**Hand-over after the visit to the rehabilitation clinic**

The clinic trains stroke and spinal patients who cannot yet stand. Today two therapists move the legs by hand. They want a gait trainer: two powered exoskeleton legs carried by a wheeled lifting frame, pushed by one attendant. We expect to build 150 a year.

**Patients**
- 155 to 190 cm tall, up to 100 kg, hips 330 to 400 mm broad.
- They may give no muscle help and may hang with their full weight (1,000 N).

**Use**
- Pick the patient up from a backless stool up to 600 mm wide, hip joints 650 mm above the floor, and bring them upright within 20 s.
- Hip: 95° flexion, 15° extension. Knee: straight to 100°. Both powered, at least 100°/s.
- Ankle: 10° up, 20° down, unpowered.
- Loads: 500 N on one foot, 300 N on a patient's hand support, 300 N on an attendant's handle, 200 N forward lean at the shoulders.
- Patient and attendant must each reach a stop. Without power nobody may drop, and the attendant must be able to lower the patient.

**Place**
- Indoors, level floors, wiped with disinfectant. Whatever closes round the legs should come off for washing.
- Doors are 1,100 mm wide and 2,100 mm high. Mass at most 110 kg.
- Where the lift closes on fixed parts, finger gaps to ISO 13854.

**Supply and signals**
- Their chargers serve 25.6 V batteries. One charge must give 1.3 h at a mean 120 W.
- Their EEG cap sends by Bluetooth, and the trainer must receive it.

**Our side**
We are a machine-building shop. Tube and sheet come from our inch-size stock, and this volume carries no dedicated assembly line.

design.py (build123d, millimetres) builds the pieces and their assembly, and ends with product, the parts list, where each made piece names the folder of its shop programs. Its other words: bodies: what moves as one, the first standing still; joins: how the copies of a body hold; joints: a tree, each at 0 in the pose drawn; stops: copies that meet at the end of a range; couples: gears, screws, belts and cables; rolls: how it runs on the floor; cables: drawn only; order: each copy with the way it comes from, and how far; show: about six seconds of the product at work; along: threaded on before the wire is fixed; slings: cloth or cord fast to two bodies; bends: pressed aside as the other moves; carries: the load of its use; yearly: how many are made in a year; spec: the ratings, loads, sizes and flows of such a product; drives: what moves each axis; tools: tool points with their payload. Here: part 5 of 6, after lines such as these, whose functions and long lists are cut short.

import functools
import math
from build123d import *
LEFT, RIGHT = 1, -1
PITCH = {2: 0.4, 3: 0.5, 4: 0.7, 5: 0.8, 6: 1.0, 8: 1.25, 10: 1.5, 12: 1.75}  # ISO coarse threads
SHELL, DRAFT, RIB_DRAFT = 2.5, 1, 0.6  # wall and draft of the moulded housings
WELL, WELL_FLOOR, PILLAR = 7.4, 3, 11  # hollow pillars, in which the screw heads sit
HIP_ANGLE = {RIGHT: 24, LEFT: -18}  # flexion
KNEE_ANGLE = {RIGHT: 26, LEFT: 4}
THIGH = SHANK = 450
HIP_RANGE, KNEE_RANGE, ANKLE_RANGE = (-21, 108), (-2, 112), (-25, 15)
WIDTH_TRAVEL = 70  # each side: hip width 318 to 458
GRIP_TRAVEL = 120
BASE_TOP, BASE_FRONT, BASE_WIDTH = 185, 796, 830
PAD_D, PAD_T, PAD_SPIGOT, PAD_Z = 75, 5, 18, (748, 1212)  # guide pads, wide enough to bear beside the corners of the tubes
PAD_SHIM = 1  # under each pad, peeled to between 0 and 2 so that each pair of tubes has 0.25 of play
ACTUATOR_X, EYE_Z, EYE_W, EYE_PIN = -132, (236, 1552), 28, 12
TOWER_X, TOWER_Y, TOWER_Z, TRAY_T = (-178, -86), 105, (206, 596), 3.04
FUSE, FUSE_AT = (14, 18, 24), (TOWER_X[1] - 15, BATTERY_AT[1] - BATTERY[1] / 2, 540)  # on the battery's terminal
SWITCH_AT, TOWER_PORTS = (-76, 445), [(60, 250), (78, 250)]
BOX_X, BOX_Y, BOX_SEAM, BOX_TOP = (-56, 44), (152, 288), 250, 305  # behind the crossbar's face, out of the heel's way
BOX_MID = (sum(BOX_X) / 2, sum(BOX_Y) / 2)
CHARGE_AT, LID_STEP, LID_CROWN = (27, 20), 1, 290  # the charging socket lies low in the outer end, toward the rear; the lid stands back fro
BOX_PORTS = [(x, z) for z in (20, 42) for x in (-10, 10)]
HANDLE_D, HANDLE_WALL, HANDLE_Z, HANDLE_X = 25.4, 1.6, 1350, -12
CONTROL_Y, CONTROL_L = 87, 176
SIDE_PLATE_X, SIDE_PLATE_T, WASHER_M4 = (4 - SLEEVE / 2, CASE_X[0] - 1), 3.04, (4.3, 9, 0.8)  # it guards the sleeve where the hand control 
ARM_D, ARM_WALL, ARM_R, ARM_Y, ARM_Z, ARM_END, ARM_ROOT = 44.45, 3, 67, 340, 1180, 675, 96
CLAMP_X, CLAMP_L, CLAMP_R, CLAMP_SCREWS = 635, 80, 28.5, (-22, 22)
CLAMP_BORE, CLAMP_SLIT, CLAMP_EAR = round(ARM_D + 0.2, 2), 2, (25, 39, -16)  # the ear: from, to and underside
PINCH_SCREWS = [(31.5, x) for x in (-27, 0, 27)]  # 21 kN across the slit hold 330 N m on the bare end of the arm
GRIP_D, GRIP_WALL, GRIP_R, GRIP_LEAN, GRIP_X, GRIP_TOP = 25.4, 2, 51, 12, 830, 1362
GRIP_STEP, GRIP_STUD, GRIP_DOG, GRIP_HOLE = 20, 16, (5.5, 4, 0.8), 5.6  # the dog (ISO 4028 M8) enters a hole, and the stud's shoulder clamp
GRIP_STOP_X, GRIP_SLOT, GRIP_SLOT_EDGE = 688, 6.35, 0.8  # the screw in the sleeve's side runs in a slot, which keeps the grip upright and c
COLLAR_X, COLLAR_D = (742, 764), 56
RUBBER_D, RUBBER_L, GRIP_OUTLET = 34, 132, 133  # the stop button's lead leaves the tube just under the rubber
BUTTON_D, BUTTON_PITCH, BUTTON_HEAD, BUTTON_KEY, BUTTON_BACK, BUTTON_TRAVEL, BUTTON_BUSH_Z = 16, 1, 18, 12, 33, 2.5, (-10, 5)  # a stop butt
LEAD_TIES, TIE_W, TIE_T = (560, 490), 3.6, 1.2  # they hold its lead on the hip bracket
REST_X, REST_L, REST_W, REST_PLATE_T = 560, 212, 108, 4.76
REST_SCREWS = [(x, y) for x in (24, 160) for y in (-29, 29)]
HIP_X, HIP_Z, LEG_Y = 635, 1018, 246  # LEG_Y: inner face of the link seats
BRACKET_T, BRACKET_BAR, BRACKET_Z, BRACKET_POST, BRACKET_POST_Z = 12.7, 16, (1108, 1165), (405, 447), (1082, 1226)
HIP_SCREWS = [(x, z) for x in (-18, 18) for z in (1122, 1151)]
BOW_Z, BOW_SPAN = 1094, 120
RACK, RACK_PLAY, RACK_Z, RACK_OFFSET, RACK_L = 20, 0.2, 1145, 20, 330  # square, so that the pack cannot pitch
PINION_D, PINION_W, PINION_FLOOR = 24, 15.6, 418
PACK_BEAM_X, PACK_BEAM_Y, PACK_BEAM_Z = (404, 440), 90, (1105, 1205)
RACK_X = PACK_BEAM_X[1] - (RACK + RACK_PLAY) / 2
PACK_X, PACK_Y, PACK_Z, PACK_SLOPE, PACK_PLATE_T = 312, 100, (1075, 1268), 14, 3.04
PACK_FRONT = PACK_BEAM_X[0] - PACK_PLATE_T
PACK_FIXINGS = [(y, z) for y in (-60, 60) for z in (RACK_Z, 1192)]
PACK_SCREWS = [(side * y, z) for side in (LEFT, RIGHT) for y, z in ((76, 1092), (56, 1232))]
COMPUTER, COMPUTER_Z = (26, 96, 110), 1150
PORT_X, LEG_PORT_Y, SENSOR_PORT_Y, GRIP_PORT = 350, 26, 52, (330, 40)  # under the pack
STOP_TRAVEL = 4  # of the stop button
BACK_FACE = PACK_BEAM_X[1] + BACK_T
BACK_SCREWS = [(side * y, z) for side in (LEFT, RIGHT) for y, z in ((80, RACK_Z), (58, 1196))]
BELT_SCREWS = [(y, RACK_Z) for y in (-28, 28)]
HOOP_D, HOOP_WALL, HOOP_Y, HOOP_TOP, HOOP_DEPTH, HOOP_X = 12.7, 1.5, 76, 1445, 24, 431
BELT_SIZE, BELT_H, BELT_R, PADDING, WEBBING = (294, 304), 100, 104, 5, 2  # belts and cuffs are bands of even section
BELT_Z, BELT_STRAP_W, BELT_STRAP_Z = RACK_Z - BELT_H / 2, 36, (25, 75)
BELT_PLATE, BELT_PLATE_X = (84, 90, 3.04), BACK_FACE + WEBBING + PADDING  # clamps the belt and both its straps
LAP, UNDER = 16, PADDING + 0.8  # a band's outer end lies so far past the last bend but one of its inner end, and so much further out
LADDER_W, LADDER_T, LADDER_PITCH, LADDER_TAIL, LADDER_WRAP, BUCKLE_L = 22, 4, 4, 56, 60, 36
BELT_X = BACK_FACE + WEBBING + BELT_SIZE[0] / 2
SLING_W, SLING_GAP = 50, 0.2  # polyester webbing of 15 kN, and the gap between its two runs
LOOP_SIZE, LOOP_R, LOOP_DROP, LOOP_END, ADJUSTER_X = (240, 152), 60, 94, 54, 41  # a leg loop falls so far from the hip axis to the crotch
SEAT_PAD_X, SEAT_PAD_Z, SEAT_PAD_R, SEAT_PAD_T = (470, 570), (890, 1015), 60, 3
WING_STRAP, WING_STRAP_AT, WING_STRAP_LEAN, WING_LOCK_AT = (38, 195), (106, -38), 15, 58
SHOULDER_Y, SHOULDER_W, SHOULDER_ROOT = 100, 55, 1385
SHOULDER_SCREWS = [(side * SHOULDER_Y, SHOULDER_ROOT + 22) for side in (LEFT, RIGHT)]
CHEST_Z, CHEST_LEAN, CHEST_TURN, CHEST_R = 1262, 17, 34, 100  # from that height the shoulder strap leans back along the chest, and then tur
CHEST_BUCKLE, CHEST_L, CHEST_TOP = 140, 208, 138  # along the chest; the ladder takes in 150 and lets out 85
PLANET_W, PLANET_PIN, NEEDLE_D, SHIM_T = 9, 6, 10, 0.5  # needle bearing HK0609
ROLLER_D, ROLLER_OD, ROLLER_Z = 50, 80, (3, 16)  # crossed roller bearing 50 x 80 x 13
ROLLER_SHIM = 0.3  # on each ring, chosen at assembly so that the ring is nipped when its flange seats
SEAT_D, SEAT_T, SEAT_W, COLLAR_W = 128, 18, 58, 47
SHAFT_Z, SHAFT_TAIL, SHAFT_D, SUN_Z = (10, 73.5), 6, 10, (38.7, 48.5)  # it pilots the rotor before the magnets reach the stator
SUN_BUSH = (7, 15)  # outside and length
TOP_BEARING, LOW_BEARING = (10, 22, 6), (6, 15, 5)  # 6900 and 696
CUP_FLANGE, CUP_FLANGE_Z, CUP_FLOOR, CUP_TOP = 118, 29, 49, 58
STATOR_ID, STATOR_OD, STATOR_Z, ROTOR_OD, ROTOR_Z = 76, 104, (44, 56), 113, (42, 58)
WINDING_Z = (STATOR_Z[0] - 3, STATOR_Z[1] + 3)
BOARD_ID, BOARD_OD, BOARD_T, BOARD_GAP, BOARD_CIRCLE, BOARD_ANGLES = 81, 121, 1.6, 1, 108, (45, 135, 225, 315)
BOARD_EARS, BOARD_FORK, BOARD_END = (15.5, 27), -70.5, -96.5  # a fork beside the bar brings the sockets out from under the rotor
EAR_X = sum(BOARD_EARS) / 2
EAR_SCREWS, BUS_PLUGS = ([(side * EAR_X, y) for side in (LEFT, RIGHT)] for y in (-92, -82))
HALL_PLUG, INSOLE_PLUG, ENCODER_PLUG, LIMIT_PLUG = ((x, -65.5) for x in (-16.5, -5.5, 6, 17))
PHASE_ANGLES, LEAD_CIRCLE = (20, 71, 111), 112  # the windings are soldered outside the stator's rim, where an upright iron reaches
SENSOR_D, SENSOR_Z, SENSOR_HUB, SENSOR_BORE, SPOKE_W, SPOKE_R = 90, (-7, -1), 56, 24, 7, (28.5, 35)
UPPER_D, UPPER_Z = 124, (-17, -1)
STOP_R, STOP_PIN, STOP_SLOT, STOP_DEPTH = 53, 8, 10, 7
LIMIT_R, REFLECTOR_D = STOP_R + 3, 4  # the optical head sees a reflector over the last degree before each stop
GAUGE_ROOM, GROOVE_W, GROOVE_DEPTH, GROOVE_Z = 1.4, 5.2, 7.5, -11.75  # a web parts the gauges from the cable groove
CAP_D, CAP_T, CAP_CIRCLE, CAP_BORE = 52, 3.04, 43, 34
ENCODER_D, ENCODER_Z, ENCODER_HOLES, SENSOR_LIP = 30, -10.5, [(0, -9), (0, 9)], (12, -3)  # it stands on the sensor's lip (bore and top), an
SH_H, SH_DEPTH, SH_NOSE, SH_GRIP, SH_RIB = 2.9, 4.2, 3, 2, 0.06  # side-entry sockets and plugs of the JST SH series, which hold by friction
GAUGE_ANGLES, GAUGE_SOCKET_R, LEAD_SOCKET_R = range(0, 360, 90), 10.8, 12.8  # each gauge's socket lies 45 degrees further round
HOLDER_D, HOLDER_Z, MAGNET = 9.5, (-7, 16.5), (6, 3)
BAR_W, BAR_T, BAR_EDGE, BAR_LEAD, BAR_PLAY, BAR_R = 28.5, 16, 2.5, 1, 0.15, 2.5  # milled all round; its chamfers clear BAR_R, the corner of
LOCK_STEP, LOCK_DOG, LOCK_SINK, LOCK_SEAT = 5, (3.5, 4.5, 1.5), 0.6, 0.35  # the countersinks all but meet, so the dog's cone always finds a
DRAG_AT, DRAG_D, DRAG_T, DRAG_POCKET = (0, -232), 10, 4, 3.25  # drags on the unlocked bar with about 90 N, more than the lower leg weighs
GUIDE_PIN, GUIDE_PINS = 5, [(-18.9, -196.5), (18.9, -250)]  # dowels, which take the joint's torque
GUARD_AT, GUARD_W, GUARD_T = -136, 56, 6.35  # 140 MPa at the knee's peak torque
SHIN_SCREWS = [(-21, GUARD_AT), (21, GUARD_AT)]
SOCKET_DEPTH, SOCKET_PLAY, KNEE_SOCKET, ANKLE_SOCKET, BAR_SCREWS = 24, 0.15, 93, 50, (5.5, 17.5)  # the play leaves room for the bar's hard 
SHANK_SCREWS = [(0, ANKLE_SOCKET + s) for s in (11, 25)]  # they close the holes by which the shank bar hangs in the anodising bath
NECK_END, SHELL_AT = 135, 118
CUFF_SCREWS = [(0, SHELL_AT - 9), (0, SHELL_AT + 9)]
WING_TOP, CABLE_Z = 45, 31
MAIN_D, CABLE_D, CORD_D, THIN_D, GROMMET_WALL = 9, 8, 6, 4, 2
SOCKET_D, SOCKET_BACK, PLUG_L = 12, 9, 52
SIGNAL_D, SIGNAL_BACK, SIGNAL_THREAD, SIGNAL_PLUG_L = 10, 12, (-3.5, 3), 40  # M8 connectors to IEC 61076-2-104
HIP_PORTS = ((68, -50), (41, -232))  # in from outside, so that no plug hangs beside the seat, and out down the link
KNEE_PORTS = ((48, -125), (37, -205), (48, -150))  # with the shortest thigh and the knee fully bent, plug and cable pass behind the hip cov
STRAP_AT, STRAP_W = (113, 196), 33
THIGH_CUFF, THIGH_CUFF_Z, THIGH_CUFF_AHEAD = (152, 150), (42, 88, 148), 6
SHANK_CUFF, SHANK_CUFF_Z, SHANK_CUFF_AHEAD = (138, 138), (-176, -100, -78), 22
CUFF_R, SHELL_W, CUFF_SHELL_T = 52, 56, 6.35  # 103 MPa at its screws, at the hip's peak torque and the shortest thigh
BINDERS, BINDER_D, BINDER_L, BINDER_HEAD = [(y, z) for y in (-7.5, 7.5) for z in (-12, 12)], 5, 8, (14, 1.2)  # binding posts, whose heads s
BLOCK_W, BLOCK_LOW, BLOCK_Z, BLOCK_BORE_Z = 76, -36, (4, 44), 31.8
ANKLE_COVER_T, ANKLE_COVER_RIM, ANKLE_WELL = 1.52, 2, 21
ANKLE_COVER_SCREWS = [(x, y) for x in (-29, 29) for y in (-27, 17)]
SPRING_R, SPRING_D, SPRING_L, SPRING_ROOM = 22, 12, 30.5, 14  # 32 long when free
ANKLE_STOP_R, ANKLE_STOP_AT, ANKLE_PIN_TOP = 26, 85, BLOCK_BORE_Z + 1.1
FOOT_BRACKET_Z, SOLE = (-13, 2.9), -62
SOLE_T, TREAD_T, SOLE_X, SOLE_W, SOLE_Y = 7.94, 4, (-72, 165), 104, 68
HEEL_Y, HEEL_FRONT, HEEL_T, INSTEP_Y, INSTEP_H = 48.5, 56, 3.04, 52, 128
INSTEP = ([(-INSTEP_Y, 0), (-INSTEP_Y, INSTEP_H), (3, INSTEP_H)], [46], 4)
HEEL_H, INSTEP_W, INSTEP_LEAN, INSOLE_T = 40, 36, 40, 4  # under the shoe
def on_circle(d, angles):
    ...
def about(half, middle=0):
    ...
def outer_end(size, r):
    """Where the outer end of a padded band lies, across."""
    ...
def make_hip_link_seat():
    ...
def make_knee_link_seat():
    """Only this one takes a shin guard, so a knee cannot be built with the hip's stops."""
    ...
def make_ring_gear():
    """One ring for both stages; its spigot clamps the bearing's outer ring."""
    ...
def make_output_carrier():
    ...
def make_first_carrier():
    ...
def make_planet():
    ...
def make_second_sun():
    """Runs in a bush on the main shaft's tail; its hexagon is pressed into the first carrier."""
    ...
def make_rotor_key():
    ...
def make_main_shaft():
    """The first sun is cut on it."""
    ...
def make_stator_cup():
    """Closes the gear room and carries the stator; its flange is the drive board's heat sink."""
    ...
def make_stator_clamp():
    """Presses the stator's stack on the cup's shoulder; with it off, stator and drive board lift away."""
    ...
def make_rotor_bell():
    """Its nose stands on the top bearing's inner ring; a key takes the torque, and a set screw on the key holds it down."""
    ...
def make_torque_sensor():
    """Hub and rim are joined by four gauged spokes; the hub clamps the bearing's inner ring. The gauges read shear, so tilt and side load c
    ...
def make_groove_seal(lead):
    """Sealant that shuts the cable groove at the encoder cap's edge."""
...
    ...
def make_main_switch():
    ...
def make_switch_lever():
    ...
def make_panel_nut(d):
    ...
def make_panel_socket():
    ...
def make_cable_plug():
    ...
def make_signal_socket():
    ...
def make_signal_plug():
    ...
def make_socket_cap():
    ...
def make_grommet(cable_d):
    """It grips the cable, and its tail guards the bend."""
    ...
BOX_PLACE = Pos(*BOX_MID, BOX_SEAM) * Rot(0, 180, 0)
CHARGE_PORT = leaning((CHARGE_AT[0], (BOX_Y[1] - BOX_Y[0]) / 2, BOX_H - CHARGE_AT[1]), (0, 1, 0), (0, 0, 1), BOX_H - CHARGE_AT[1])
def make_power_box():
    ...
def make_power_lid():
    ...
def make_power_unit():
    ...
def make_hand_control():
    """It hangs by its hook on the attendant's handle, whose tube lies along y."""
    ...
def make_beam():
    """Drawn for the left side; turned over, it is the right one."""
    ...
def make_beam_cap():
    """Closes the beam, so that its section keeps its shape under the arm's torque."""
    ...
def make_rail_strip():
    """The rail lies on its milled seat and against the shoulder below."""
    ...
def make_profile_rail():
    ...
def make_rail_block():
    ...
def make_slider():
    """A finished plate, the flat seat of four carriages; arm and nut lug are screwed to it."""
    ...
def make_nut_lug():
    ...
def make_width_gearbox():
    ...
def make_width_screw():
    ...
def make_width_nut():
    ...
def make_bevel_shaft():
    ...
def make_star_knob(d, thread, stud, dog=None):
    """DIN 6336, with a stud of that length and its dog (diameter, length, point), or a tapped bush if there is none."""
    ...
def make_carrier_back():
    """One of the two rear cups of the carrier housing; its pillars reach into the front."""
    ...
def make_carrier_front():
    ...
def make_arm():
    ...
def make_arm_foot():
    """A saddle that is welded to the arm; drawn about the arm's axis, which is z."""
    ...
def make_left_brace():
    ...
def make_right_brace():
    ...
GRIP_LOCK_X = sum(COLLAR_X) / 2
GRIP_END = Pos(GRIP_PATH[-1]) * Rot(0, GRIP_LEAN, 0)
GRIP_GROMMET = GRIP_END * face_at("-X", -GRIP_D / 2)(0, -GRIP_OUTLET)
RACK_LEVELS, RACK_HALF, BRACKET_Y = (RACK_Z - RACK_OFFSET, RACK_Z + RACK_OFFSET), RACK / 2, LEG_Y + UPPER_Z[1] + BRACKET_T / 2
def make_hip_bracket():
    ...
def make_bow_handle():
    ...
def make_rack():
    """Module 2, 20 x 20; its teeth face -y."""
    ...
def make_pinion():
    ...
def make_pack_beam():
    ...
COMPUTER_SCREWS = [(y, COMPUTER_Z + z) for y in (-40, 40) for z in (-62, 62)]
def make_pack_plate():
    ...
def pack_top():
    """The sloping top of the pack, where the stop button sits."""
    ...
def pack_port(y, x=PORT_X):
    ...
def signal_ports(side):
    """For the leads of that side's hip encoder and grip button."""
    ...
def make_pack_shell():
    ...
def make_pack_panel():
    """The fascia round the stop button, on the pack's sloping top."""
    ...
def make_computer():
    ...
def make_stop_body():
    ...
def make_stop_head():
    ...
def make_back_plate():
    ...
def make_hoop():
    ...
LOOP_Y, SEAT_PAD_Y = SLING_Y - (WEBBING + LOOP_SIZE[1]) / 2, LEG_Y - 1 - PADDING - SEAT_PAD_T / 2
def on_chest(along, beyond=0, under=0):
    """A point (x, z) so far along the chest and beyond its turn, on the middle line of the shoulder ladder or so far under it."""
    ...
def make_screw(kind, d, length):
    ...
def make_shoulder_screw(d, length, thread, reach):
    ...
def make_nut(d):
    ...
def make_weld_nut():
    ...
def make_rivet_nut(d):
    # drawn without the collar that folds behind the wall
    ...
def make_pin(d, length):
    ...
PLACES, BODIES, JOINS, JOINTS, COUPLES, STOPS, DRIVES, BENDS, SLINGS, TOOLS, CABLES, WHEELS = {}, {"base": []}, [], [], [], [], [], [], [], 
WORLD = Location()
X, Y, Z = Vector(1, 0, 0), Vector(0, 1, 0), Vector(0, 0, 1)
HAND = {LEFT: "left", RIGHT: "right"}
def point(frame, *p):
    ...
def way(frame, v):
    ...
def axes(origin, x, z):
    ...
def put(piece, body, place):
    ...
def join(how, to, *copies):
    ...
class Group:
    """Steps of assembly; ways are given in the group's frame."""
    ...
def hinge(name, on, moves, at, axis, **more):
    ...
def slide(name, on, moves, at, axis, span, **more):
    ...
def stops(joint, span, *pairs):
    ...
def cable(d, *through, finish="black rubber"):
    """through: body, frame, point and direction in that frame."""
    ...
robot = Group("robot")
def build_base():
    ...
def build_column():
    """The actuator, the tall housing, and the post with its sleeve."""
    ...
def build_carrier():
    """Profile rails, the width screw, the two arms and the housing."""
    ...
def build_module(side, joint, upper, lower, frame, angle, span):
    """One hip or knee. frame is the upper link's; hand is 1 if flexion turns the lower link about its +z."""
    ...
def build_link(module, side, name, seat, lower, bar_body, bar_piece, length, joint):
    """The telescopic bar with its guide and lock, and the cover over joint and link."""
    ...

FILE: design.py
def build_ankle(side, frame, upper, foot):
    ankle, plate = Group(HAND[side] + " ankle", frame), Group(HAND[side] + " foot", frame)
    housing = ankle.fit("Ankle block", upper)
    join("press", housing, ankle.fit("Ankle bush", upper, Pos(0, 0, BLOCK_Z[0]) * Rot(180, 0, 0), -Z, 20), ankle.fit("Ankle bush", upper, Pos(0, 0, BLOCK_BORE_Z), Z, 30))
    springs = ankle.fit_all("Ankle spring", upper, [axes((out * STOP_PIN / 2, -SPRING_R, BLOCK_Z[0] + SPRING_D / 2 + 0.6), Y, X * out) for out in (1, -1)], -Z, 20)
    join("glue", housing, *springs)  # each is tacked at its far end, and drawn 1.5 mm compressed
    bracket = plate.fit("Foot bracket", foot)
    lever, stop = plate.fit("Stop pin", foot, Pos(0, -SPRING_R, -5), Z, 30), plate.fit("Stop pin", foot, Pos(*ankle_stop(side), -10), Z, 30)
    join("press", bracket, lever, stop, plate.fit("Ankle pin", foot, WORLD, -Z, 55))
    sole = upright(side) * Pos(0, -side * SOLE_Y, SOLE)
    shoe = Group(HAND[side] + " shoe", frame)
    tread_plate = shoe.fit("Foot plate", foot, sole * Pos(0, 0, -SOLE_T / 2) * Rot(90 - 90 * side, 0, 0) * Pos(0, 0, -SOLE_T / 2))
    cup = shoe.fit("Heel cup", foot, sole, Y, 60)
    join("weld", tread_plate, cup)
    inner, outer = (sole * INSTEP_FRAME * axes((0, 0, 0), Y * out, X * out) for out in (side, -side))
    strap = shoe.fit("Instep strap", foot, inner * Pos(0, 0, -INSTEP_W / 2), Y, 120)
    shoe.fit("Instep ladder", foot, outer, Y, 120)
    for normal, out in (("+Y", 1), ("-Y", -1)):
        shoe.screws("ISO7380", 4, 8, foot, normal, out * (INSTEP_Y + INSTEP[2] / 2), HEEL_SCREWS, sole)
    join("sew", strap, shoe.fit("Buckle", foot, outer * axes((-INSTEP[0][-1][0], INSTEP_H + INSTEP[2] / 2, 0), X, Y), Vector(way(outer, Y)), 30))
    join("glue", tread_plate, shoe.fit("Tread", foot, sole * Pos(0, 0, -SOLE_T - TREAD_T), -Y, 20), shoe.fit("Sensor insole", foot, sole, Vector(way(sole, X)), 250))
    plate.take(shoe, path=[-Z * 24, -Y * 60])
    plate.screws("ISO7380", 6, 20, foot, "-Z", -SOLE_T, sole_holes(side), sole)
    ankle.take(plate, -Z, 50)
    ankle.fit("Ankle washer", foot, Pos(0, 0, ANKLE_PIN_TOP), Z, 30)
    ankle.screws("ISO7380", 6, 10, foot, "+Z", ANKLE_PIN_TOP + 1.6, [(0, 0)], travel=30)
    ankle.fit("Ankle cover", upper, Pos(0, 0, BLOCK_Z[1]), Z, 20)
    ankle.screws("ISO7380", 3, 6, upper, "+Z", BLOCK_Z[1] + ANKLE_COVER_T, ANKLE_COVER_SCREWS)
    name = HAND[side] + " ankle"
    hinge(name, upper, foot, point(frame, 0, 0, 18), -Y, range=list(ANKLE_RANGE), holds_by=[springs[0], lever])
    stops(name, ANKLE_RANGE, (stop, housing))
    BENDS.extend([spring, lever] for spring in springs)
    TOOLS.append({"on": tread_plate, "at": point(frame * sole, 0, 0, 0), "payload_kg": 5})
    return ankle


def outward(side):
    """From a frame with x forward and z up to a module's frame."""
    return axes((0, 0, 0), X * -side, Y * side)


def upright(side):
    return outward(side).inverse()


def build_cuff(leg, side, body, frame, shell_piece, cuff_piece, size, t, level, screws, length, buckle):
    """buckle is 1 if the cuff opens at the front; its shell holds it on the other side, by four binding posts."""
    out, middle = X * buckle, frame * Pos(0, 0, level)
    leg.fit(shell_piece, body, middle * Rot(90 - 90 * side, 0, 0), -Z, 30)
    leg.screws("ISO7380", 5, length, body, "-Y" if side == LEFT else "+Y", side * size[1] / 2, screws, frame)
    cuff = leg.fit(cuff_piece, body, frame, path=[Vector(way(frame, (out - Y * side) * 70)), Vector(way(frame, -Y * side * 100))])
    wall = middle * axes(-out * size[0] / 2, Y, -out)
    leg.fit_all("Binding post", body, [wall * Pos(y, z, -PADDING) for y, z in BINDERS], Vector(way(frame, out)), 20)
    leg.screws("ISO7380", 4, 8, body, "+Z", t, BINDERS, wall)
    leg.ratchet("Cuff ladder", cuff, cuff, body, middle * axes(out * size[0] / 2 + Y * outer_end(size, CUFF_R) - Z * 24 * (buckle > 0), Y, out))


FRAMES = {}


def build_leg(side):
    arm, thigh, thigh_bar, shank, shank_bar, foot = (f"{HAND[side]} {part}" for part in ("arm", "thigh", "thigh bar", "shank", "shank bar", "foot"))
    hip_frame = Pos(HIP_X, side * LEG_Y, HIP_Z) * outward(side)
    leg, hip_link = build_module(side, "hip", arm, thigh, hip_frame, HIP_ANGLE[side], HIP_RANGE)
    cover = build_link(leg, side, HAND[side] + " thigh", hip_link, thigh, thigh_bar, "Thigh bar", THIGH, "hip")
    knee_frame = leg.frame * Pos(0, -THIGH, 0)
    knee, knee_link = build_module(side, "knee", thigh_bar, shank, knee_frame, KNEE_ANGLE[side], KNEE_RANGE)
    build_link(knee, side, HAND[side] + " shank", knee_link, shank, shank_bar, "Shank bar", SHANK, "knee")
    ankle_frame = knee.frame * Pos(0, -SHANK, 0)
    knee.take(build_ankle(side, ankle_frame, shank_bar, foot), -Y, 40)
    knee.screws("ISO4762", 6, 22, shank_bar, "-Z", BLOCK_Z[0] + 6.5, [(0, ANKLE_SOCKET - SOCKET_DEPTH + s - SHANK) for s in BAR_SCREWS])
    knee.screws("ISO7380", 4, 6, shank_bar, "+Z", SEAT_T + BAR_T, SHANK_SCREWS, Pos(0, -SHANK, 0))
    centre = upright(side) * Pos(SHANK_CUFF_AHEAD, -side * (SHANK_CUFF[1] / 2 + GUARD_T), 0)
    build_cuff(knee, side, shank, centre, "Shin guard", "Shank cuff", SHANK_CUFF, GUARD_T, GUARD_AT, [(x - SHANK_CUFF_AHEAD, y) for x, y in SHIN_SCREWS], 14, -1)
    leg.take(knee, -Y, 60)
    leg.screws("ISO4762", 6, 40, thigh_bar, "-Z", UPPER_Z[0] + 6.5, [(0, KNEE_SOCKET - SOCKET_DEPTH + s - THIGH) for s in BAR_SCREWS])
    centre = Pos(0, -THIGH, 0) * upright(side) * Pos(THIGH_CUFF_AHEAD, -side * (THIGH_CUFF[1] / 2 + CUFF_SHELL_T - UPPER_Z[0]), 0)
    build_cuff(leg, side, thigh_bar, centre, "Thigh shell", "Thigh cuff", THIGH_CUFF, CUFF_SHELL_T, SHELL_AT, [(-THIGH_CUFF_AHEAD, z) for _, z in CUFF_SCREWS], 20, 1)
    straps = leg.fit_all("Link strap", thigh, [axes((0, -s - STRAP_W * (side == RIGHT), 0), X * side, Y * -side) for s in STRAP_AT], Z, 70)
    join("tie", cover, *straps)  # drawn tight round the link
    wing = leg.fit("Sling wing", thigh, Pos(0, 0, -1 - PADDING / 2) * Rot(0, 90 - 90 * side, 0), -Z, 60)
    join("sew", wing, *straps)  # one end of each strap closes by hook and loop
    root = Pos(side * WING_STRAP_AT[0], WING_STRAP_AT[1], -1) * Rot(0, 0, side * WING_STRAP_LEAN)
    join("sew", wing, leg.fit("Wing strap", thigh, root, X * side, 120), leg.fit("Ladder lock", thigh, root * Pos(0, -WING_LOCK_AT, 0), Z, 90))
    FRAMES[side] = (hip_frame, leg.frame, knee_frame, knee.frame, ankle_frame)
    return leg


def build_pack():
    pack = Group("pack")
    beam = pack.fit("Pack beam", "pack")
    centre = axes((PINION_FLOOR, 0, RACK_Z), Y, X)
    pinion = pack.fit("Pinion", "pinion", centre * Pos(0, 0, 0.2), X)
    pack.fit("Pinion axle", "pack", centre, X)
    pack.fit("Hoop", "pack", Pos(HOOP_X, 0, PACK_BEAM_Z[1] - HOOP_DEPTH), Z)
    pack.screws("ISO4026", 6, 20, "pack", "-X", HOOP_X - HOOP_D / 2 - 20, [(side * HOOP_Y, PACK_BEAM_Z[1] - HOOP_DEPTH / 2) for side in (LEFT, RIGHT)])
    pack.fit("Pack plate", "pack", axes((PACK_FRONT, 0, 0), Y, X), -X)
    pack.screws("ISO4762", 4, 8, "pack", "-X", PACK_FRONT, PACK_FIXINGS)
    pack.fit("Gait computer", "pack", Pos(PACK_FRONT, 0, 0), -X)
    pack.screws("ISO4762", 3, 5, "pack", "-X", PACK_FRONT - 2, COMPUTER_SCREWS, travel=40)
    shell, normal = Group("pack shell"), Vector(way(pack_top(), Z))
    wall = shell.fit("Pack shell", "pack")
    join("glue", wall, shell.fit("Pack panel", "pack", pack_top(), normal, 20))
    button, head = shell.step([put("Emergency stop body", "pack", pack_top()), put("Emergency stop head", "stop button", pack_top())], normal)
    slide("stop button", "pack", "stop button", point(pack_top(), 0, 0, 6), -normal, (0, STOP_TRAVEL), holds_by=[head, button])
    stops("stop button", [STOP_TRAVEL], (head, button))
    shell.fit("Emergency stop nut", "pack", pack_top() * Pos(0, 0, -SHELL - 5.5), path=[-normal * 45, X * 70])
    shell.grommets(MAIN_D, wall, "pack", pack_port(0))
    for port in signal_ports(LEFT) + signal_ports(RIGHT):
        shell.signal_socket("pack", port, Z * 30, X * 90)
    for y in about(LEG_PORT_Y):
        shell.socket("pack", pack_port(y), Z * 30, X * 80)
    pack.take(shell, -X, 60)
    pack.screws("ISO4762", 3, 6, "pack", "-X", PACK_FRONT - WELL_FLOOR, PACK_SCREWS, travel=105)
    plate = pack.fit("Back plate", "pack", axes((PACK_BEAM_X[1], 0, 0), Y, X), X)
    pack.screws("ISO7380", 5, 12, "pack", "+X", BACK_FACE, BACK_SCREWS)
    racks = {}
    for side, z in zip((LEFT, RIGHT), RACK_LEVELS):
        body, bracket, inner = HAND[side] + " arm", Group(HAND[side] + " hip bracket"), LEG_Y + UPPER_Z[1]
        bracket.fit("Hip bracket", body, Pos(0, side * BRACKET_Y + BRACKET_T / 2, 0) * Rot(90, 0, 0))
        racks[side] = bracket.fit("Rack", body, axes((RACK_X, side * (inner + BRACKET_T), z), -X, Y * -side), Y * -side)
        bracket.screws("ISO4762", 5, 25, body, "-X", BRACKET_POST[0], [(side * BRACKET_Y, z)])
        bracket.fit("Bow handle", body, Pos(BRACKET_POST[0], side * BRACKET_Y, BOW_Z), -X)
        bracket.screws("ISO4762", 5, 50, body, "+X", BRACKET_POST[1], [(side * BRACKET_Y, BOW_Z + z) for z in (0, BOW_SPAN)])
        pack.take(bracket, Y * side, 200)
    slide("pack", "left arm", "pack", (RACK_X, 0, RACK_LEVELS[0]), -Y, (-WIDTH_TRAVEL, 0))
    hinge("pinion", "pack", "pinion", (RACK_X, 0, RACK_Z), X)
    per_degree = math.radians(PINION_D / 2)
    COUPLES.append({"follows": "pinion", "drive": "right hip width", "ratio": 1 / per_degree, "between": [pinion, racks[RIGHT]], "unit": True})
    COUPLES.append({"follows": "pack", "drive": "pinion", "ratio": per_degree, "between": [racks[LEFT], pinion], "unit": True})
    return pack, plate


def build_exoskeleton():
    """Pack, hip brackets and legs are joined, pushed onto the arms and clamped, and given their rests and grips."""
    (suit, back_plate), clamps = build_pack(), []
    for side in (LEFT, RIGHT):
        body = HAND[side] + " arm"
        suit.take(build_leg(side), X, 700)
        clamps.append(suit.fit("Arm clamp", body, axes((CLAMP_X, side * ARM_Y, ARM_Z), Y * side, X * side), Y * side))
        suit.screws("ISO4762", 8, 35, body, "-Y" if side == LEFT else "+Y", side * (LEG_Y + UPPER_Z[0] + 8.5), [(HIP_X + x, z) for x, z in HIP_SCREWS])
    robot.take(suit, X, 900)
    for side, clamp, arm, bracket in zip((LEFT, RIGHT), clamps, ("Arm-1", "Arm-2"), ("Hip bracket-1", "Hip bracket-2")):
        body, grip, at = HAND[side] + " arm", HAND[side] + " grip", Pos(0, side * ARM_Y, ARM_Z)
        robot.fit("Grip sleeve", body, at * axes((ARM_END, 0, 0), Y, X), X, 100)
        robot.screws("ISO4762", 6, 30, body, "-Z", CLAMP_EAR[2], [(CLAMP_X + x, side * y) for y, x in PINCH_SCREWS], at)
        join("clamp", arm, clamp)
        rest, pad = at * Pos(REST_X, 0, CLAMP_R), Group(HAND[side] + " forearm pad", at * Pos(REST_X, 0, CLAMP_R + REST_PLATE_T))
        robot.fit("Rest plate", body, rest, Z)
        robot.screws("ISO7380", 6, 20, body, "+Z", CLAMP_R + REST_PLATE_T, [(CLAMP_X + x, 0) for x in CLAMP_SCREWS], at)
        join("glue", pad.fit("Rest frame", body), pad.fit("Forearm pad", body, WORLD, Z))
        robot.take(pad, Z)
        for row in (REST_SCREWS[::2], REST_SCREWS[1::2]):
            robot.screws("ISO7380", 4, 12, body, "-Z", 0, row, rest, 14, (0, 4 * row[0][1], 0))
        bar, lean = robot.fit("Grip tube", grip, at, X, 230), at * GRIP_END
        stop, = robot.screws("ISO7380", 6, 12, body, "+Y" if side == LEFT else "-Y", side * ARM_D / 2, [(GRIP_STOP_X, 0)], at)
        up, seat, key = Vector(way(lean, Z)), lean * Pos(0, 0, BUTTON_BUSH_Z[1]), grip + " stop button"
        robot.grommets(THIN_D, bar, grip, at * GRIP_GROMMET)
        join("glue", bar, robot.fit("Button bush", grip, lean, up, 20))
        button, head = robot.step([put("Grip stop body", grip, seat), put("Grip stop head", key, seat)], up, 50)
        slide(key, grip, key, point(seat, 0, 0, 0), -up, (0, BUTTON_TRAVEL), holds_by=[head, button])
        stops(key, [BUTTON_TRAVEL], (head, button))
        join("glue", bar, robot.fit("Rubber grip", grip, lean, up, 150))
        for x in LEAD_TIES:
            join("tie", bracket, robot.form("Cable tie", body, Pos(x, side * BRACKET_Y, BRACKET_Z[1]), "tied"))
        robot.fit_all("Signal plug", "pack", signal_ports(side), Vector(way(pack_port(0), Z)), 15)
        lock, centre, undone = grip + " lock", point(at, GRIP_LOCK_X, 0, 0), 4 * 360
        knob = robot.fit("Grip knob", lock, at * axes((GRIP_LOCK_X, 0, -GRIP_D / 2 - GRIP_STUD), X, -Z), -Z, 30)
        JOINTS.append({"name": lock, "type": "screw", "on": body, "moves": lock, "at": centre, "axis": list(-Z), "pitch": PITCH[8], "range": [0, 4 * undone], "comes_out": True})
        slide(grip + " reach", body, grip, centre, X, (0, GRIP_TRAVEL), holds_by=[knob, bar], after={lock: undone})  # it locks in steps of 20
        stops(grip + " reach", (0, GRIP_TRAVEL), (stop, bar))
    return back_plate


def build_harness(back_plate):
    """Two leg loops, hung over the hip axis, carry the wearer; belt and shoulder straps hold the trunk against the cushions."""
    for side, hip_seat in ((LEFT, "Hip seat-1"), (RIGHT, "Hip seat-2")):
        body, at = HAND[side] + " arm", Pos(HIP_X, side * LOOP_Y, HIP_Z)
        strap = robot.form("Seat strap", body, Pos(HIP_X, 0, 0) * Rot(0, 0, 90 - 90 * side) * axes((-SLING_W / 2, 0, 0), Y, X), "threaded")
        join("tie", hip_seat, strap)
        adjuster = robot.fit("Adjuster", body, at * Pos(ADJUSTER_X, side * (LOOP_SIZE[1] - PADDING - UNDER) / 2, 0) * Rot(0, 90, 0), Y * -side, 100)
        band = robot.form(HAND[side].title() + " leg loop", body, at, "threaded")
        join("sew", strap, band)
        join("clamp", band, adjuster)
    seat = robot.fit("Seat pad", "left thigh", Pos(0, 0, SEAT_PAD_Z[0]), path=[-X * 60, -Z * 200])
    join("sew", seat, "Sling wing-1", "Sling wing-2")
    SLINGS.append([seat, "left thigh", "right thigh"])

    join("glue", back_plate, robot.fit("Back pad", "pack", axes((BACK_FACE, 0, 0), Y, X), X, 60))
    waist = Group("belt", Pos(BELT_X, 0, BELT_Z))
    belt = waist.fit("Waist belt", "pack")
    for z, come in zip(BELT_STRAP_Z, (-Z, Z)):
        webbing = waist.fit("Belt strap", "pack", Pos(0, 0, z - BELT_STRAP_W / 2), come)
        join("sew", belt, webbing)
        waist.ratchet("Belt ladder", webbing, webbing, "pack", axes((BELT_SIZE[0] / 2 + WEBBING, outer_end(BELT_SIZE, BELT_R), z), Y, X))
    robot.take(waist, X, 400)
    plate = robot.fit("Belt plate", "pack", axes((BELT_PLATE_X, 0, RACK_Z), Y, X), path=[X * 100, Z * 400])
    robot.screws("ISO7380", 5, 25, "pack", "+X", BELT_PLATE_X + BELT_PLATE[2], BELT_SCREWS)
    join("glue", plate, robot.fit("Lumbar cushion", "pack", axes((BELT_PLATE_X + BELT_PLATE[2], 0, RACK_Z), Y, X), path=[X * 100, Z * 400]))
    for side in (LEFT, RIGHT):
        shoulder = robot.fit("Shoulder strap", "pack", Pos(0, side * SHOULDER_Y + SHOULDER_W / 2, 0) * Rot(90, 0, 0), X, 400)
        x, z = on_chest(CHEST_BUCKLE, 0, LADDER_T / 2)
        buckle = Pos(x, side * SHOULDER_Y, z) * Rot(0, -CHEST_LEAN, 0) * axes((0, 0, 0), Z, X)
        join("sew", belt, robot.fit(HAND[side].title() + " shoulder ladder", "pack", WORLD, X))
        join("sew", shoulder, robot.fit("Buckle", "pack", buckle, Vector(way(buckle, Z)), 30))
    robot.fit_all("Wide washer", "pack", [axes((BACK_FACE + PADDING, y, z), Y, X) for y, z in SHOULDER_SCREWS], X, 20)
    robot.screws("ISO7380", 5, 18, "pack", "+X", BACK_FACE + PADDING + 1, SHOULDER_SCREWS)
    robot.fit_all("Lock nut M5", "pack", [axes((PACK_BEAM_X[1], y, z), Y, -X) for y, z in SHOULDER_SCREWS], -X, 20)


build_base()
build_column()
build_carrier()
build_harness(build_exoskeleton())


# ================================================================ cables
def coil(body, top, bottom, r, pitch):
    """The coiled part of a cord, wound about the line from top to bottom."""
    line = Vector(bottom) - Vector(top)
    frame, count = Plane(origin=top, z_dir=line).location, 4 * round(line.length / pitch)
    spots = on_circle(2 * r, range(0, 90 * count + 1, 90))
    return [(body, frame, (x, y, k * line.length / count), (-y, x, pitch / math.tau)) for k, (x, y) in enumerate(spots)]


def on(body, frame=WORLD, side=LEFT):
    """Points and directions on one body; those of a right leg are mirrored."""
    return lambda p, v: (body, frame, (side * p[0], *p[1:]), (side * v[0], *v[1:]))

def wire_frame():
    base, lift, pack = on("base"), on("lift"), on("pack")
    (supply_y, level), (motor_y, _) = TOWER_PORTS[::-1]
    (switch_y, switch_z), (inside, terminal, high) = SWITCH_AT, FUSE_AT

    def into_box(k):
        x, z = BOX_MID[0] + BOX_PORTS[k][0], BASE_TOP + BOX_PORTS[k][1]
        return [base((x, BOX_Y[0] - 10, z), (0, 1, 0)), base((x, BOX_MID[1] - 36, z), (0, 1, 0))]

    cable(MAIN_D, base((inside, terminal - FUSE[2], high), (0, -1, 0)), base((inside, -36, high), (0, -1, 0)), base((-108, switch_y, 496), (0, 0, -1)), base((-108, switch_y, switch_z + 11), (0, 0, -1)))
    cable(MAIN_D, base((-108, switch_y - 8, switch_z - 8), (0, -0.4, -1)), base((-110, -95, 390), (0, 0, -1)), base((-104, -95, 302), (0, 0, -1)), base((-100, -70, 278), (0, 1, 0)), base((-100, 30, 278), (0, 1, 0)),
          base((-118, 58, 262), (-0.2, 1, -0.5)), base((TOWER_X[1] - 6, supply_y, level), (1, 0, 0)), base((TOWER_X[1] + 10, supply_y, level), (1, 0, 0)), base((-36, 102, 236), (1, 1, -0.4)), *into_box(2))
    cable(CABLE_D, base((-150, 12, EYE_Z[0] + 50), (0, 0.3, -1)), base((-146, 40, 268), (0.2, 1, -0.6)), base((-116, motor_y, level - 3), (1, 0.1, 0)), base((TOWER_X[1] - 6, motor_y, level), (1, 0, 0)), base((TOWER_X[1] + 10, motor_y, level), (1, 0, 0)),
          base((-38, 94, 218), (0.8, 1, -0.6)), *into_box(0))
    cable(MAIN_D, pack((PACK_FRONT - COMPUTER[0], 0, 1118), (-1, 0, 0)), pack((PORT_X, 0, PACK_Z[0] + 12), (0, 0, -1)), pack((PORT_X, 0, PACK_Z[0] - 12), (0, 0, -1)), pack((240, 0, 985), (-1, 0, -0.7)),
          *coil("pack", (196, 0, 924), (112, 52, 520), 9, 12), base((68, 78, 320), (-0.15, 0.1, -1)), base((36, 100, 244), (-0.7, 0.6, -0.6)), *into_box(3), finish="#b9b9b4 plastic")
    cable(CORD_D, lift((HANDLE_X, CONTROL_Y, HANDLE_Z - CONTROL_L), (0, 0, -1)), lift((HANDLE_X, CONTROL_Y, 1040), (0, 0, -1)), *coil("lift", (HANDLE_X, CONTROL_Y, 1010), (HANDLE_X, CONTROL_Y, 720), 7, 10),
          base((-6, 70, 330), (0, 0, -1)), base((0, 88, 224), (0.1, 0.8, -0.7)), *into_box(1))
    cable(THIN_D, on("base", BOX_PLACE * CHARGE_PORT)((0, 0, -SOCKET_BACK), (0, 0, -1)), base((BOX_MID[0] - 21, BOX_MID[1] + 36, BASE_TOP + CHARGE_AT[1]), (0, -1, 0)))
    stop = on("pack", pack_top())
    cable(THIN_D, stop((0, 0, -40), (0, 0, -1)), pack((362, 14, 1196), (-0.3, 0.6, -1)), pack((PACK_FRONT - COMPUTER[0], 24, 1176), (1, 0, 0)))


BOARD_TOP = CUP_FLANGE_Z + BOARD_GAP + BOARD_T


def plug(board, at, way=-1):
    """The end of a lead that comes down into one of the drive board's upright sockets (way -1), or rises from it."""
    return board((*at, BOARD_TOP + 3), (0, 0, way))


def wire_module(board, held):
    """Motor phases, Hall sensors, the optical limit head and the strain gauges; it gives the start of the encoder's lead."""
    winding = STATOR_ID + 16
    for (x, y), pad in zip(on_circle(winding, PHASE_ANGLES), on_circle(LEAD_CIRCLE, PHASE_ANGLES)):
        cable(2.5, board((x, y, WINDING_Z[0]), (x, y, -winding)), board((*pad, BOARD_TOP + 1), (x, y, -winding / 4)))
    cable(2, board((*on_circle(winding, [255])[0], WINDING_Z[0]), (0, 0, -1)), board((HALL_PLUG[0] + 1, -57, 39), (-0.1, -1, 0.1)), plug(board, HALL_PLUG))
    cable(1.5, board((4, -LIMIT_R, SEAT_T + 1), (1, 0, 0)), board((BOARD_EARS[1] + 1.5, -63, 29), (0, 0, 1)), board((24, -65, 41), (-1, 0, 0.2)), plug(board, LIMIT_PLUG))
    level = ENCODER_Z - SH_H / 2
    for angle in GAUGE_ANGLES:  # each lead goes round the encoder's rim to its plug: diameter, angle, height, heading and rise
        route = ((sum(SPOKE_R) - 5, 0, SENSOR_Z[0] - 0.6, 180, 0), (CAP_BORE + 4, 2, SENSOR_Z[0] - 0.7, 160, 0), (ENCODER_D + 2, 20, ENCODER_Z + 1, 110, -0.6),
                 (ENCODER_D + 1.5, 37, level, 145, -0.1), (2 * (GAUGE_SOCKET_R + SH_GRIP), 45, level, 225, 0))
        cable(0.8, *(held((*on_circle(d, [angle + a])[0], z), (*on_circle(2, [angle + heading])[0], rise)) for d, a, z, heading, rise in route), finish="#c0281e plastic")
    return [held((LEAD_SOCKET_R + SH_GRIP, 0, GROOVE_Z), (1, 0, 0)), held((UPPER_D / 2 + 2, 0, GROOVE_Z), (1, 0, 0))]


def wire_leg(side):
    """Each loop is long enough for the far end of its joint's range."""
    hip_frame, thigh_frame, knee_frame, shank_frame, ankle_frame = FRAMES[side]
    arm, thigh_body, bar_body, shank_body, low_body, foot_body = (f"{HAND[side]} {part}" for part in ("arm", "thigh", "thigh bar", "shank", "shank bar", "foot"))
    pack, hip, thigh, knee, shank = on("pack"), on(arm, hip_frame, side), on(thigh_body, thigh_frame, side), on(bar_body, knee_frame, side), on(shank_body, shank_frame, side)
    ankle, foot, rear = on(low_body, ankle_frame, side), on(foot_body, ankle_frame, side), PACK_FRONT - COMPUTER[0]

    sensor, port = wire_module(on(thigh_body, thigh_frame), hip), on("pack", signal_ports(side)[0])
    (x, y), outlet = HIP_PORTS
    cable(CORD_D, pack((rear, side * LEG_PORT_Y, 1112), (-1, 0, 0)), pack((PORT_X, side * LEG_PORT_Y, PACK_Z[0] + SOCKET_BACK), (0, 0, -1)))
    cable(CABLE_D, pack((PORT_X, side * LEG_PORT_Y, PACK_Z[0] - PLUG_L), (0, 0, -1)), pack((PORT_X - 35, side * 110, 890), (-0.3, side, -0.1)), hip((345, -70, -10), (0, 1, 0.5)), hip((270, 0, 26), (-1, 0.1, 0.1)),
          thigh((x + 20, y + 20, WING_TOP + PLUG_L + 28), (-1, -1, 0)), thigh((x, y, WING_TOP + PLUG_L), (0, 0, -1)))
    cable(CORD_D, thigh((x, y, WING_TOP - SOCKET_BACK), (0, 0, -1)), thigh((60, -64, 26), (-0.7, -0.8, 0)), thigh((EAR_X + 3, BUS_PLUGS[0][1], BOARD_TOP + 4), (-1, 0, 0)))
    cable(THIN_D, *sensor, hip((80, 4, -13), (1, 0.4, -0.1)), hip((130, 34, -19), (1, 0.5, -0.1)), hip((210, 44, -26), (1, -0.3, -0.3)), pack((PORT_X + 25, side * 125, 1000), (-0.4, -side, -0.5)),
          port((0, 0, SIGNAL_PLUG_L), (0, 0, -1)))
    cable(THIN_D, port((0, 0, -SIGNAL_BACK), (0, 0, -1)), pack((rear, side * 42, 1124), (1, 0, 0)))

    (x, y), drain, tap = KNEE_PORTS
    cable(CABLE_D, thigh((3 - EAR_X, BUS_PLUGS[1][1], BOARD_TOP + 6), (1, -0.5, 0.6)), thigh((0, -102, 44), (0.6, -1, 0)), thigh((24, -132, 38.4), (0.8, -1, -0.1)), thigh((39, -174, 33), (0, -1, -0.1)),
          thigh((outlet[0], outlet[1] + 4, CABLE_Z), (0, -1, 0)), thigh((outlet[0], outlet[1] - 10, CABLE_Z), (0, -1, 0)), thigh((120, -292, CABLE_Z), (1, -0.3, 0)), knee((240, 96, CABLE_Z), (0.2, -1, 0)),
          shank((200, -90, CABLE_Z), (-1, -0.35, 0)), shank((x + PLUG_L, y, CABLE_Z), (-1, 0, 0)))
    board = on(shank_body, shank_frame)
    sensor = wire_module(board, knee)
    # a loop over the bar lets the cover be lifted clear while it is plugged in
    cable(CORD_D, shank((x - SOCKET_BACK, y, CABLE_Z), (-1, -0.7, 0)), shank((18, -144, 46), (-0.7, -1, 0.2)), shank((-4, -154, 47), (-1, 0.2, 0)), shank((-17, -130, 47), (0.1, 1, 0)),
          shank((-2, -98, 48), (0.7, 1, 0)), shank((EAR_X - 3, BUS_PLUGS[0][1], BOARD_TOP + 5), (1, 0.3, -1)))
    cable(THIN_D, *sensor, knee((112, -10, -10), (1, -0.6, 0)), shank((135, -135, 0), (-0.2, -1, 0.2)), shank((95, -162, 22), (-1, 0.1, 0.4)), shank((tap[0] + 10, tap[1], CABLE_Z), (-1, 0, 0)),
          shank((tap[0] - 6, tap[1], CABLE_Z), (-1, 0, 0)), shank((18, -134, 38), (-0.7, 1, 0.2)), board((ENCODER_PLUG[0], -102, 39), (0, 1, 0)), board((ENCODER_PLUG[0], -76, 42), (0, 1, 0)), plug(board, ENCODER_PLUG))
    heel, level = -SOLE_X[0], SOLE + THIN_D / 2 + 0.2
    cable(THIN_D, plug(board, INSOLE_PLUG, 1), board((INSOLE_PLUG[0], -76, 42), (0, -1, 0)), board((INSOLE_PLUG[0], -108, 39), (0, -1, 0)), shank((22, -156, 38), (1, -0.8, 0)), shank((36, -180, 33), (0.1, -1, -0.2)),
          shank((drain[0], drain[1] + 6, CABLE_Z), (0, -1, 0)), shank((drain[0], drain[1] - 10, CABLE_Z), (0, -1, 0)), *coil(shank_body, *(point(shank_frame, side * 56, -s, CABLE_Z) for s in (256, 328)), 6, 6),
          ankle((52, 70, 22), (0, -1, -0.2)), ankle((58, 10, 8), (0.4, -1, -0.4)), foot((heel + 26, level + 8, -SOLE_Y + 26), (0.2, -0.4, -1)), foot((heel + 4, level, -SOLE_Y), (-1, 0, 0)), foot((heel - 7, level, -SOLE_Y), (-1, 0, 0)))


def wire_grip(side):
    """The stop button's lead; its coil gives the grip its reach, and its loop the hips their width."""
    def across(body):
        return lambda p, v: (body, WORLD, (p[0], side * p[1], p[2]), (v[0], side * v[1], v[2]))

    grip_body, arm_body, beside = HAND[side] + " grip", HAND[side] + " arm", ARM_Y - 42
    upright_end, grip, arm, pack, port = on(grip_body, Pos(0, side * ARM_Y, ARM_Z) * GRIP_END), across(grip_body), across(arm_body), across("pack"), on("pack", signal_ports(side)[1])
    cable(THIN_D, upright_end((0, 0, BUTTON_BUSH_Z[1] - BUTTON_BACK), (0, 0, -1)), upright_end((7, 0, 16 - GRIP_OUTLET), (0, 0, -1)), upright_end((-9, 0, -GRIP_OUTLET), (-1, 0, 0)), upright_end((-21, 0, -GRIP_OUTLET), (-1, 0, 0)),
          grip((GRIP_X - 29, ARM_Y - 8, ARM_Z + 38), (-0.3, -0.5, -1)), grip((GRIP_X - 48, beside + 6, ARM_Z + 11), (-1, -0.6, -0.3)),
          *coil(arm_body, *((x, side * beside, ARM_Z + 6) for x in (COLLAR_X[1], COLLAR_X[1] - 72)), 6, 6), arm((CLAMP_X + 15, beside - 20, BRACKET_Z[1] + 9), (-1, -0.5, -0.15)),
          *(arm((x, BRACKET_Y, BRACKET_Z[1] + THIN_D / 2), (-1, 0, 0)) for x in LEAD_TIES), arm((BRACKET_POST[1] + 6, BRACKET_Y + 17, BRACKET_Z[1] - 8), (-0.6, 0.2, -1)),
          arm((BRACKET_POST[1] - 8, BRACKET_Y + 15, BRACKET_POST_Z[0]), (-0.1, -0.1, -1)), pack((PORT_X + 35, 140, 965), (-0.5, -1, -0.2)), port((0, 0, SIGNAL_PLUG_L), (0, 0, -1)))
    cable(THIN_D, port((0, 0, -SIGNAL_BACK), (0, 0, -1)), pack((PACK_FRONT - COMPUTER[0], GRIP_PORT[1], 1146), (1, 0, 0)))


wire_frame()
wire_leg(LEFT)
wire_leg(RIGHT)
wire_grip(LEFT)
wire_grip(RIGHT)


def copies(piece, shape):
    return [place * shape for place in PLACES[piece]]


if __name__ == "__main__":
    assembly = Compound(children=[
        *copies("Crossbar", make_crossbar()),  # Crossbar
        *copies("Crush tube", make_crush_tube()),  # Crush tube
        *copies("Saddle", make_saddle()),  # Saddle
        *copies("Rail", make_rail()),  # Rail
        *copies("Castor boss", make_castor_boss()),  # Castor boss
        *copies("Rail cap", make_rail_cap()),  # Rail cap
        *copies("Castor stem", make_castor_stem()),  # Castor stem
        *copies("Castor fork", make_castor_fork()),  # Castor fork
        *copies("Castor wheel", make_castor_wheel()),  # Castor wheel
        *copies("Castor tyre", make_castor_tyre()),  # Castor tyre
        *copies("Brake pedal", make_castor_pedal(-35)),  # Brake pedal
        *copies("Steering pedal", make_castor_pedal(28)),  # Steering pedal
        *copies("Set screw M8x8", make_screw("ISO4026", 8, 8)),  # Set screw M8x8
        *copies("Stub", make_stub()),  # Stub
        *copies("Post shim", make_post_shim()),  # Post shim
        *copies("Weld nut", make_weld_nut()),  # Weld nut
        *copies("Column foot", make_column_foot()),  # Column foot
        *copies("Cheek", make_cheek()),  # Cheek
        *copies("Tray", make_tray()),  # Tray
        *copies("Hexagon bolt M10x100", make_screw("ISO4017", 10, 100)),  # Hexagon bolt M10x100
        *copies("Washer M10", make_ring(10.5, 20, 2)),  # Washer M10
        *copies("Lock nut M10", make_nut(10)),  # Lock nut M10
        *copies("Power box", make_power_box()),  # Power box
        *copies("Grommet 6", make_grommet(CORD_D)),  # Grommet 6
        *copies("Grommet 9", make_grommet(MAIN_D)),  # Grommet 9
        *copies("Panel socket", make_panel_socket()),  # Panel socket
        *copies("Socket nut", make_panel_nut(SOCKET_D)),  # Socket nut
        *copies("Socket cap", make_socket_cap()),  # Socket cap
        *copies("Power unit", make_power_unit()),  # Power unit
        *copies("Power lid", make_power_lid()),  # Power lid
        *copies("Tapping screw 3.5x16", make_screw("TAPPING", 3.5, 16)),  # Tapping screw 3.5x16
        *copies("Actuator body", make_actuator_body()),  # Actuator body
        *copies("Actuator rod", make_actuator_rod()),  # Actuator rod
        *copies("Actuator head", make_actuator_head()),  # Actuator head
        *copies("Eye spacer", make_eye_spacer()),  # Eye spacer
        *copies("Cap screw M12x110", make_screw("ISO4762", 12, 110)),  # Cap screw M12x110
        *copies("Lock nut M12", make_nut(12)),  # Lock nut M12
        *copies("Tower front", make_tower_front()),  # Tower front
        *copies("Main switch", make_main_switch()),  # Main switch
        *copies("Switch lever", make_switch_lever()),  # Switch lever
        *copies("Switch nut", make_panel_nut(22)),  # Switch nut
        *copies("Battery", make_battery()),  # Battery
        *copies("Tower back", make_tower_back()),  # Tower back
        *copies("Seam strip", make_seam_strip()),  # Seam strip
        *copies("Button screw M3x6", make_screw("ISO7380", 3, 6)),  # Button screw M3x6
        *copies("Sleeve", make_sleeve()),  # Sleeve
        *copies("Lug pad", make_lug_pad()),  # Lug pad
        *copies("Gearbox pad", make_gearbox_pad()),  # Gearbox pad
        *copies("Beam", make_beam()),  # Beam
        *copies("Beam cap", make_beam_cap()),  # Beam cap
        *copies("Rail strip", make_rail_strip()),  # Rail strip
        *copies("Handle pad", make_handle_pad()),  # Handle pad
        *copies("Rivet nut M4", make_rivet_nut(4)),  # Rivet nut M4
        *copies("Lug", make_lug()),  # Lug
        *copies("Post", make_post()),  # Post
        *copies("Pad shim", make_ring(PAD_SPIGOT + 0.5, PAD_D - 3, PAD_SHIM)),  # Pad shim
        *copies("Guide pad", make_guide_pad()),  # Guide pad
        *copies("Button screw M8x20", make_screw("ISO7380", 8, 20)),  # Button screw M8x20
        *copies("Button screw M8x16", make_screw("ISO7380", 8, 16)),  # Button screw M8x16
        *copies("Cap screw M12x55", make_screw("ISO4762", 12, 55)),  # Cap screw M12x55
        *copies("Hood", make_hood()),  # Hood
        *copies("Button screw M5x12", make_screw("ISO7380", 5, 12)),  # Button screw M5x12
        *copies("Lock nut M5", make_nut(5)),  # Lock nut M5
        *copies("Handle plate", make_handle_plate()),  # Handle plate
        *copies("Handle", make_handle()),  # Handle
        *copies("Handle plug", make_tube_plug(HANDLE_D, HANDLE_WALL)),  # Handle plug
        *copies("Button screw M5x10", make_screw("ISO7380", 5, 10)),  # Button screw M5x10
        *copies("Sleeve plug", make_sleeve_plug()),  # Sleeve plug
        *copies("Placard", make_placard()),  # Placard
        *copies("Width gearbox", make_width_gearbox()),  # Width gearbox
        *copies("Width screw", make_width_screw()),  # Width screw
        *copies("Bevel shaft", make_bevel_shaft()),  # Bevel shaft
        *copies("Width nut", make_width_nut()),  # Width nut
        *copies("Profile rail", make_profile_rail()),  # Profile rail
        *copies("Cap screw M3x16", make_screw("ISO4762", 3, 16)),  # Cap screw M3x16
        *copies("Cap screw M3x10", make_screw("ISO4762", 3, 10)),  # Cap screw M3x10
        *copies("Slider", make_slider()),  # Slider
        *copies("Arm", make_arm()),  # Arm
        *copies("Nut lug", make_nut_lug()),  # Nut lug
        *copies("Arm foot", make_arm_foot()),  # Arm foot
        *copies("Countersunk screw M5x16", make_screw("ISO10642", 5, 16)),  # Countersunk screw M5x16
        *copies("Cap screw M8x45", make_screw("ISO4762", 8, 45)),  # Cap screw M8x45
        *copies("Left brace", make_left_brace()),  # Left brace
        *copies("Rail carriage", make_rail_block()),  # Rail carriage
        *copies("Cap screw M4x16", make_screw("ISO4762", 4, 16)),  # Cap screw M4x16
        *copies("Carrier back", make_carrier_back()),  # Carrier back
        *copies("Button screw M4x16", make_screw("ISO7380", 4, 16)),  # Button screw M4x16
        *copies("Right brace", make_right_brace()),  # Right brace
        *copies("Carrier front", make_carrier_front()),  # Carrier front
        *copies("Side plate", make_side_plate()),  # Side plate
        *copies("Washer M4", make_ring(*WASHER_M4)),  # Washer M4
        *copies("Button screw M4x6", make_screw("ISO7380", 4, 6)),  # Button screw M4x6
        *copies("Hand control", make_hand_control()),  # Hand control
        *copies("Width knob", make_star_knob(40, 6, 0)),  # Width knob
        *copies("Pack beam", make_pack_beam()),  # Pack beam
        *copies("Pinion", make_pinion()),  # Pinion
        *copies("Pinion axle", make_shoulder_screw(8, 16, 6, 10)),  # Pinion axle
        *copies("Hoop", make_hoop()),  # Hoop
        *copies("Set screw M6x20", make_screw("ISO4026", 6, 20)),  # Set screw M6x20
        *copies("Pack plate", make_pack_plate()),  # Pack plate
        *copies("Cap screw M4x8", make_screw("ISO4762", 4, 8)),  # Cap screw M4x8
        *copies("Gait computer", make_computer()),  # Gait computer
        *copies("Cap screw M3x5", make_screw("ISO4762", 3, 5)),  # Cap screw M3x5
        *copies("Pack shell", make_pack_shell()),  # Pack shell
        *copies("Pack panel", make_pack_panel()),  # Pack panel
        *copies("Emergency stop body", make_stop_body()),  # Emergency stop body
        *copies("Emergency stop head", make_stop_head()),  # Emergency stop head
        *copies("Emergency stop nut", make_panel_nut(22)),  # Emergency stop nut
        *copies("Grommet 4", make_grommet(THIN_D)),  # Grommet 4
        *copies("Cable plug", make_cable_plug()),  # Cable plug
        *copies("Signal socket", make_signal_socket()),  # Signal socket
        *copies("Signal socket nut", make_panel_nut(SIGNAL_D)),  # Signal socket nut
        *copies("Signal plug", make_signal_plug()),  # Signal plug
        *copies("Cap screw M3x6", make_screw("ISO4762", 3, 6)),  # Cap screw M3x6
        *copies("Back plate", make_back_plate()),  # Back plate
        *copies("Hip bracket", make_hip_bracket()),  # Hip bracket
        *copies("Rack", make_rack()),  # Rack
        *copies("Cap screw M5x25", make_screw("ISO4762", 5, 25)),  # Cap screw M5x25
        *copies("Bow handle", make_bow_handle()),  # Bow handle
        *copies("Cap screw M5x50", make_screw("ISO4762", 5, 50)),  # Cap screw M5x50
        *copies("Hip link seat", make_hip_link_seat()),  # Hip link seat
        *copies("Knee link seat", make_knee_link_seat()),  # Knee link seat
        *copies("Stop pin", make_pin(STOP_PIN, 20)),  # Stop pin
        *copies("Optical limit head", make_limit_head()),  # Optical limit head
        *copies("Crossed roller outer ring", make_roller_ring(True)),  # Crossed roller outer ring
        *copies("Crossed roller inner ring", make_roller_ring(False)),  # Crossed roller inner ring
        *copies("Outer shim", make_ring(ROLLER_OD - 10, ROLLER_OD - 0.2, ROLLER_SHIM)),  # Outer shim
        *copies("Inner shim", make_ring(ROLLER_D + 0.2, SENSOR_HUB, ROLLER_SHIM)),  # Inner shim
        *copies("Output carrier", make_output_carrier()),  # Output carrier
        *copies("Output planet pin", make_pin(PLANET_PIN, 20)),  # Output planet pin
        *copies("Dowel pin", make_pin(PLANET_PIN, 16)),  # Dowel pin
        *copies("Low bearing outer ring", make_ball_ring(LOW_BEARING, True)),  # Low bearing outer ring
        *copies("Low bearing inner ring", make_ball_ring(LOW_BEARING, False)),  # Low bearing inner ring
        *copies("Ring gear", make_ring_gear()),  # Ring gear
        *copies("Planet shim", make_ring(PLANET_PIN + 0.1, 12, SHIM_T)),  # Planet shim
        *copies("Planet", make_planet()),  # Planet
        *copies("Needle bearing", make_needle_bearing()),  # Needle bearing
        *copies("First carrier", make_first_carrier()),  # First carrier
        *copies("Second sun", make_second_sun()),  # Second sun
        *copies("Sun bush", make_ring(SHAFT_TAIL + 0.04, *SUN_BUSH)),  # Sun bush
        *copies("Main shaft", make_main_shaft()),  # Main shaft
        *copies("Stator cup", make_stator_cup()),  # Stator cup
        *copies("Top bearing outer ring", make_ball_ring(TOP_BEARING, True)),  # Top bearing outer ring
        *copies("Top bearing inner ring", make_ball_ring(TOP_BEARING, False)),  # Top bearing inner ring
        *copies("Thermal pad", make_thermal_pad()),  # Thermal pad
        *copies("Board spacer", make_ring(3.2, 6, BOARD_GAP)),  # Board spacer
        *copies("Ear spacer", make_ring(3.2, 6, CUP_FLANGE_Z + BOARD_GAP - SEAT_T)),  # Ear spacer
        *copies("Cap screw M3x20", make_screw("ISO4762", 3, 20)),  # Cap screw M3x20
        *copies("Drive board", make_drive_board()),  # Drive board
        *copies("Cap screw M3x8", make_screw("ISO4762", 3, 8)),  # Cap screw M3x8
        *copies("Stator", make_stator()),  # Stator
        *copies("Stator clamp", make_stator_clamp()),  # Stator clamp
        *copies("Button screw M3x8", make_screw("ISO7380", 3, 8)),  # Button screw M3x8
        *copies("Rotor bell", make_rotor_bell()),  # Rotor bell
        *copies("Rotor key", make_rotor_key()),  # Rotor key
        *copies("Rotor ring", make_rotor_ring()),  # Rotor ring
        *copies("Set screw M4x6", make_screw("ISO4026", 4, 6)),  # Set screw M4x6
        *copies("Magnet holder", make_magnet_holder()),  # Magnet holder
        *copies("Encoder magnet", make_ring(0, *MAGNET)),  # Encoder magnet
        *copies("Torque sensor", make_torque_sensor()),  # Torque sensor
        *copies("Strain gauge", make_slab(5, 4, 0.2)),  # Strain gauge
        *copies("Cap screw M5x10", make_screw("ISO4762", 5, 10)),  # Cap screw M5x10
        *copies("Hip seat", make_hip_seat()),  # Hip seat
        *copies("Reflector", make_ring(0, REFLECTOR_D, 0.2)),  # Reflector
        *copies("Encoder cap", make_encoder_cap()),  # Encoder cap
        *copies("Encoder", make_encoder()),  # Encoder
        *copies("Cap screw M2x8", make_screw("ISO4762", 2, 8)),  # Cap screw M2x8
        *copies("Gauge plug", make_small_plug(3)),  # Gauge plug
        *copies("Encoder plug", make_small_plug(4)),  # Encoder plug
        *copies("Countersunk screw M3x8", make_screw("ISO10642", 3, 8)),  # Countersunk screw M3x8
        *copies("Lead seal", make_groove_seal(True)),  # Lead seal
        *copies("Blind seal", make_groove_seal(False)),  # Blind seal
        *copies("Drag pad", make_ring(0, DRAG_D, DRAG_T)),  # Drag pad
        *copies("Thigh bar", make_thigh_bar()),  # Thigh bar
        *copies("Cap screw M5x12", make_screw("ISO4762", 5, 12)),  # Cap screw M5x12
        *copies("Guide pin", make_pin(GUIDE_PIN, 16)),  # Guide pin
        *copies("Link guide", make_link_guide()),  # Link guide
        *copies("Cap screw M4x30", make_screw("ISO4762", 4, 30)),  # Cap screw M4x30
        *copies("Left hip cover", make_left_hip_cover()),  # Left hip cover
        *copies("Face disc", make_face_disc()),  # Face disc
        *copies("Tail cap", make_tail_cap()),  # Tail cap
        *copies("Button screw M5x20", make_screw("ISO7380", 5, 20)),  # Button screw M5x20
        *copies("Grommet 8", make_grommet(CABLE_D)),  # Grommet 8
        *copies("Hip wing floor", make_hip_wing_floor()),  # Hip wing floor
        *copies("Tapping screw 4.2x19", make_screw("TAPPING", 4.2, 19)),  # Tapping screw 4.2x19
        *copies("Length knob", make_star_knob(25, 5, 10, LOCK_DOG)),  # Length knob
        *copies("Knee seat", make_knee_seat()),  # Knee seat
        *copies("Shank bar", make_shank_bar()),  # Shank bar
        *copies("Left knee cover", make_left_knee_cover()),  # Left knee cover
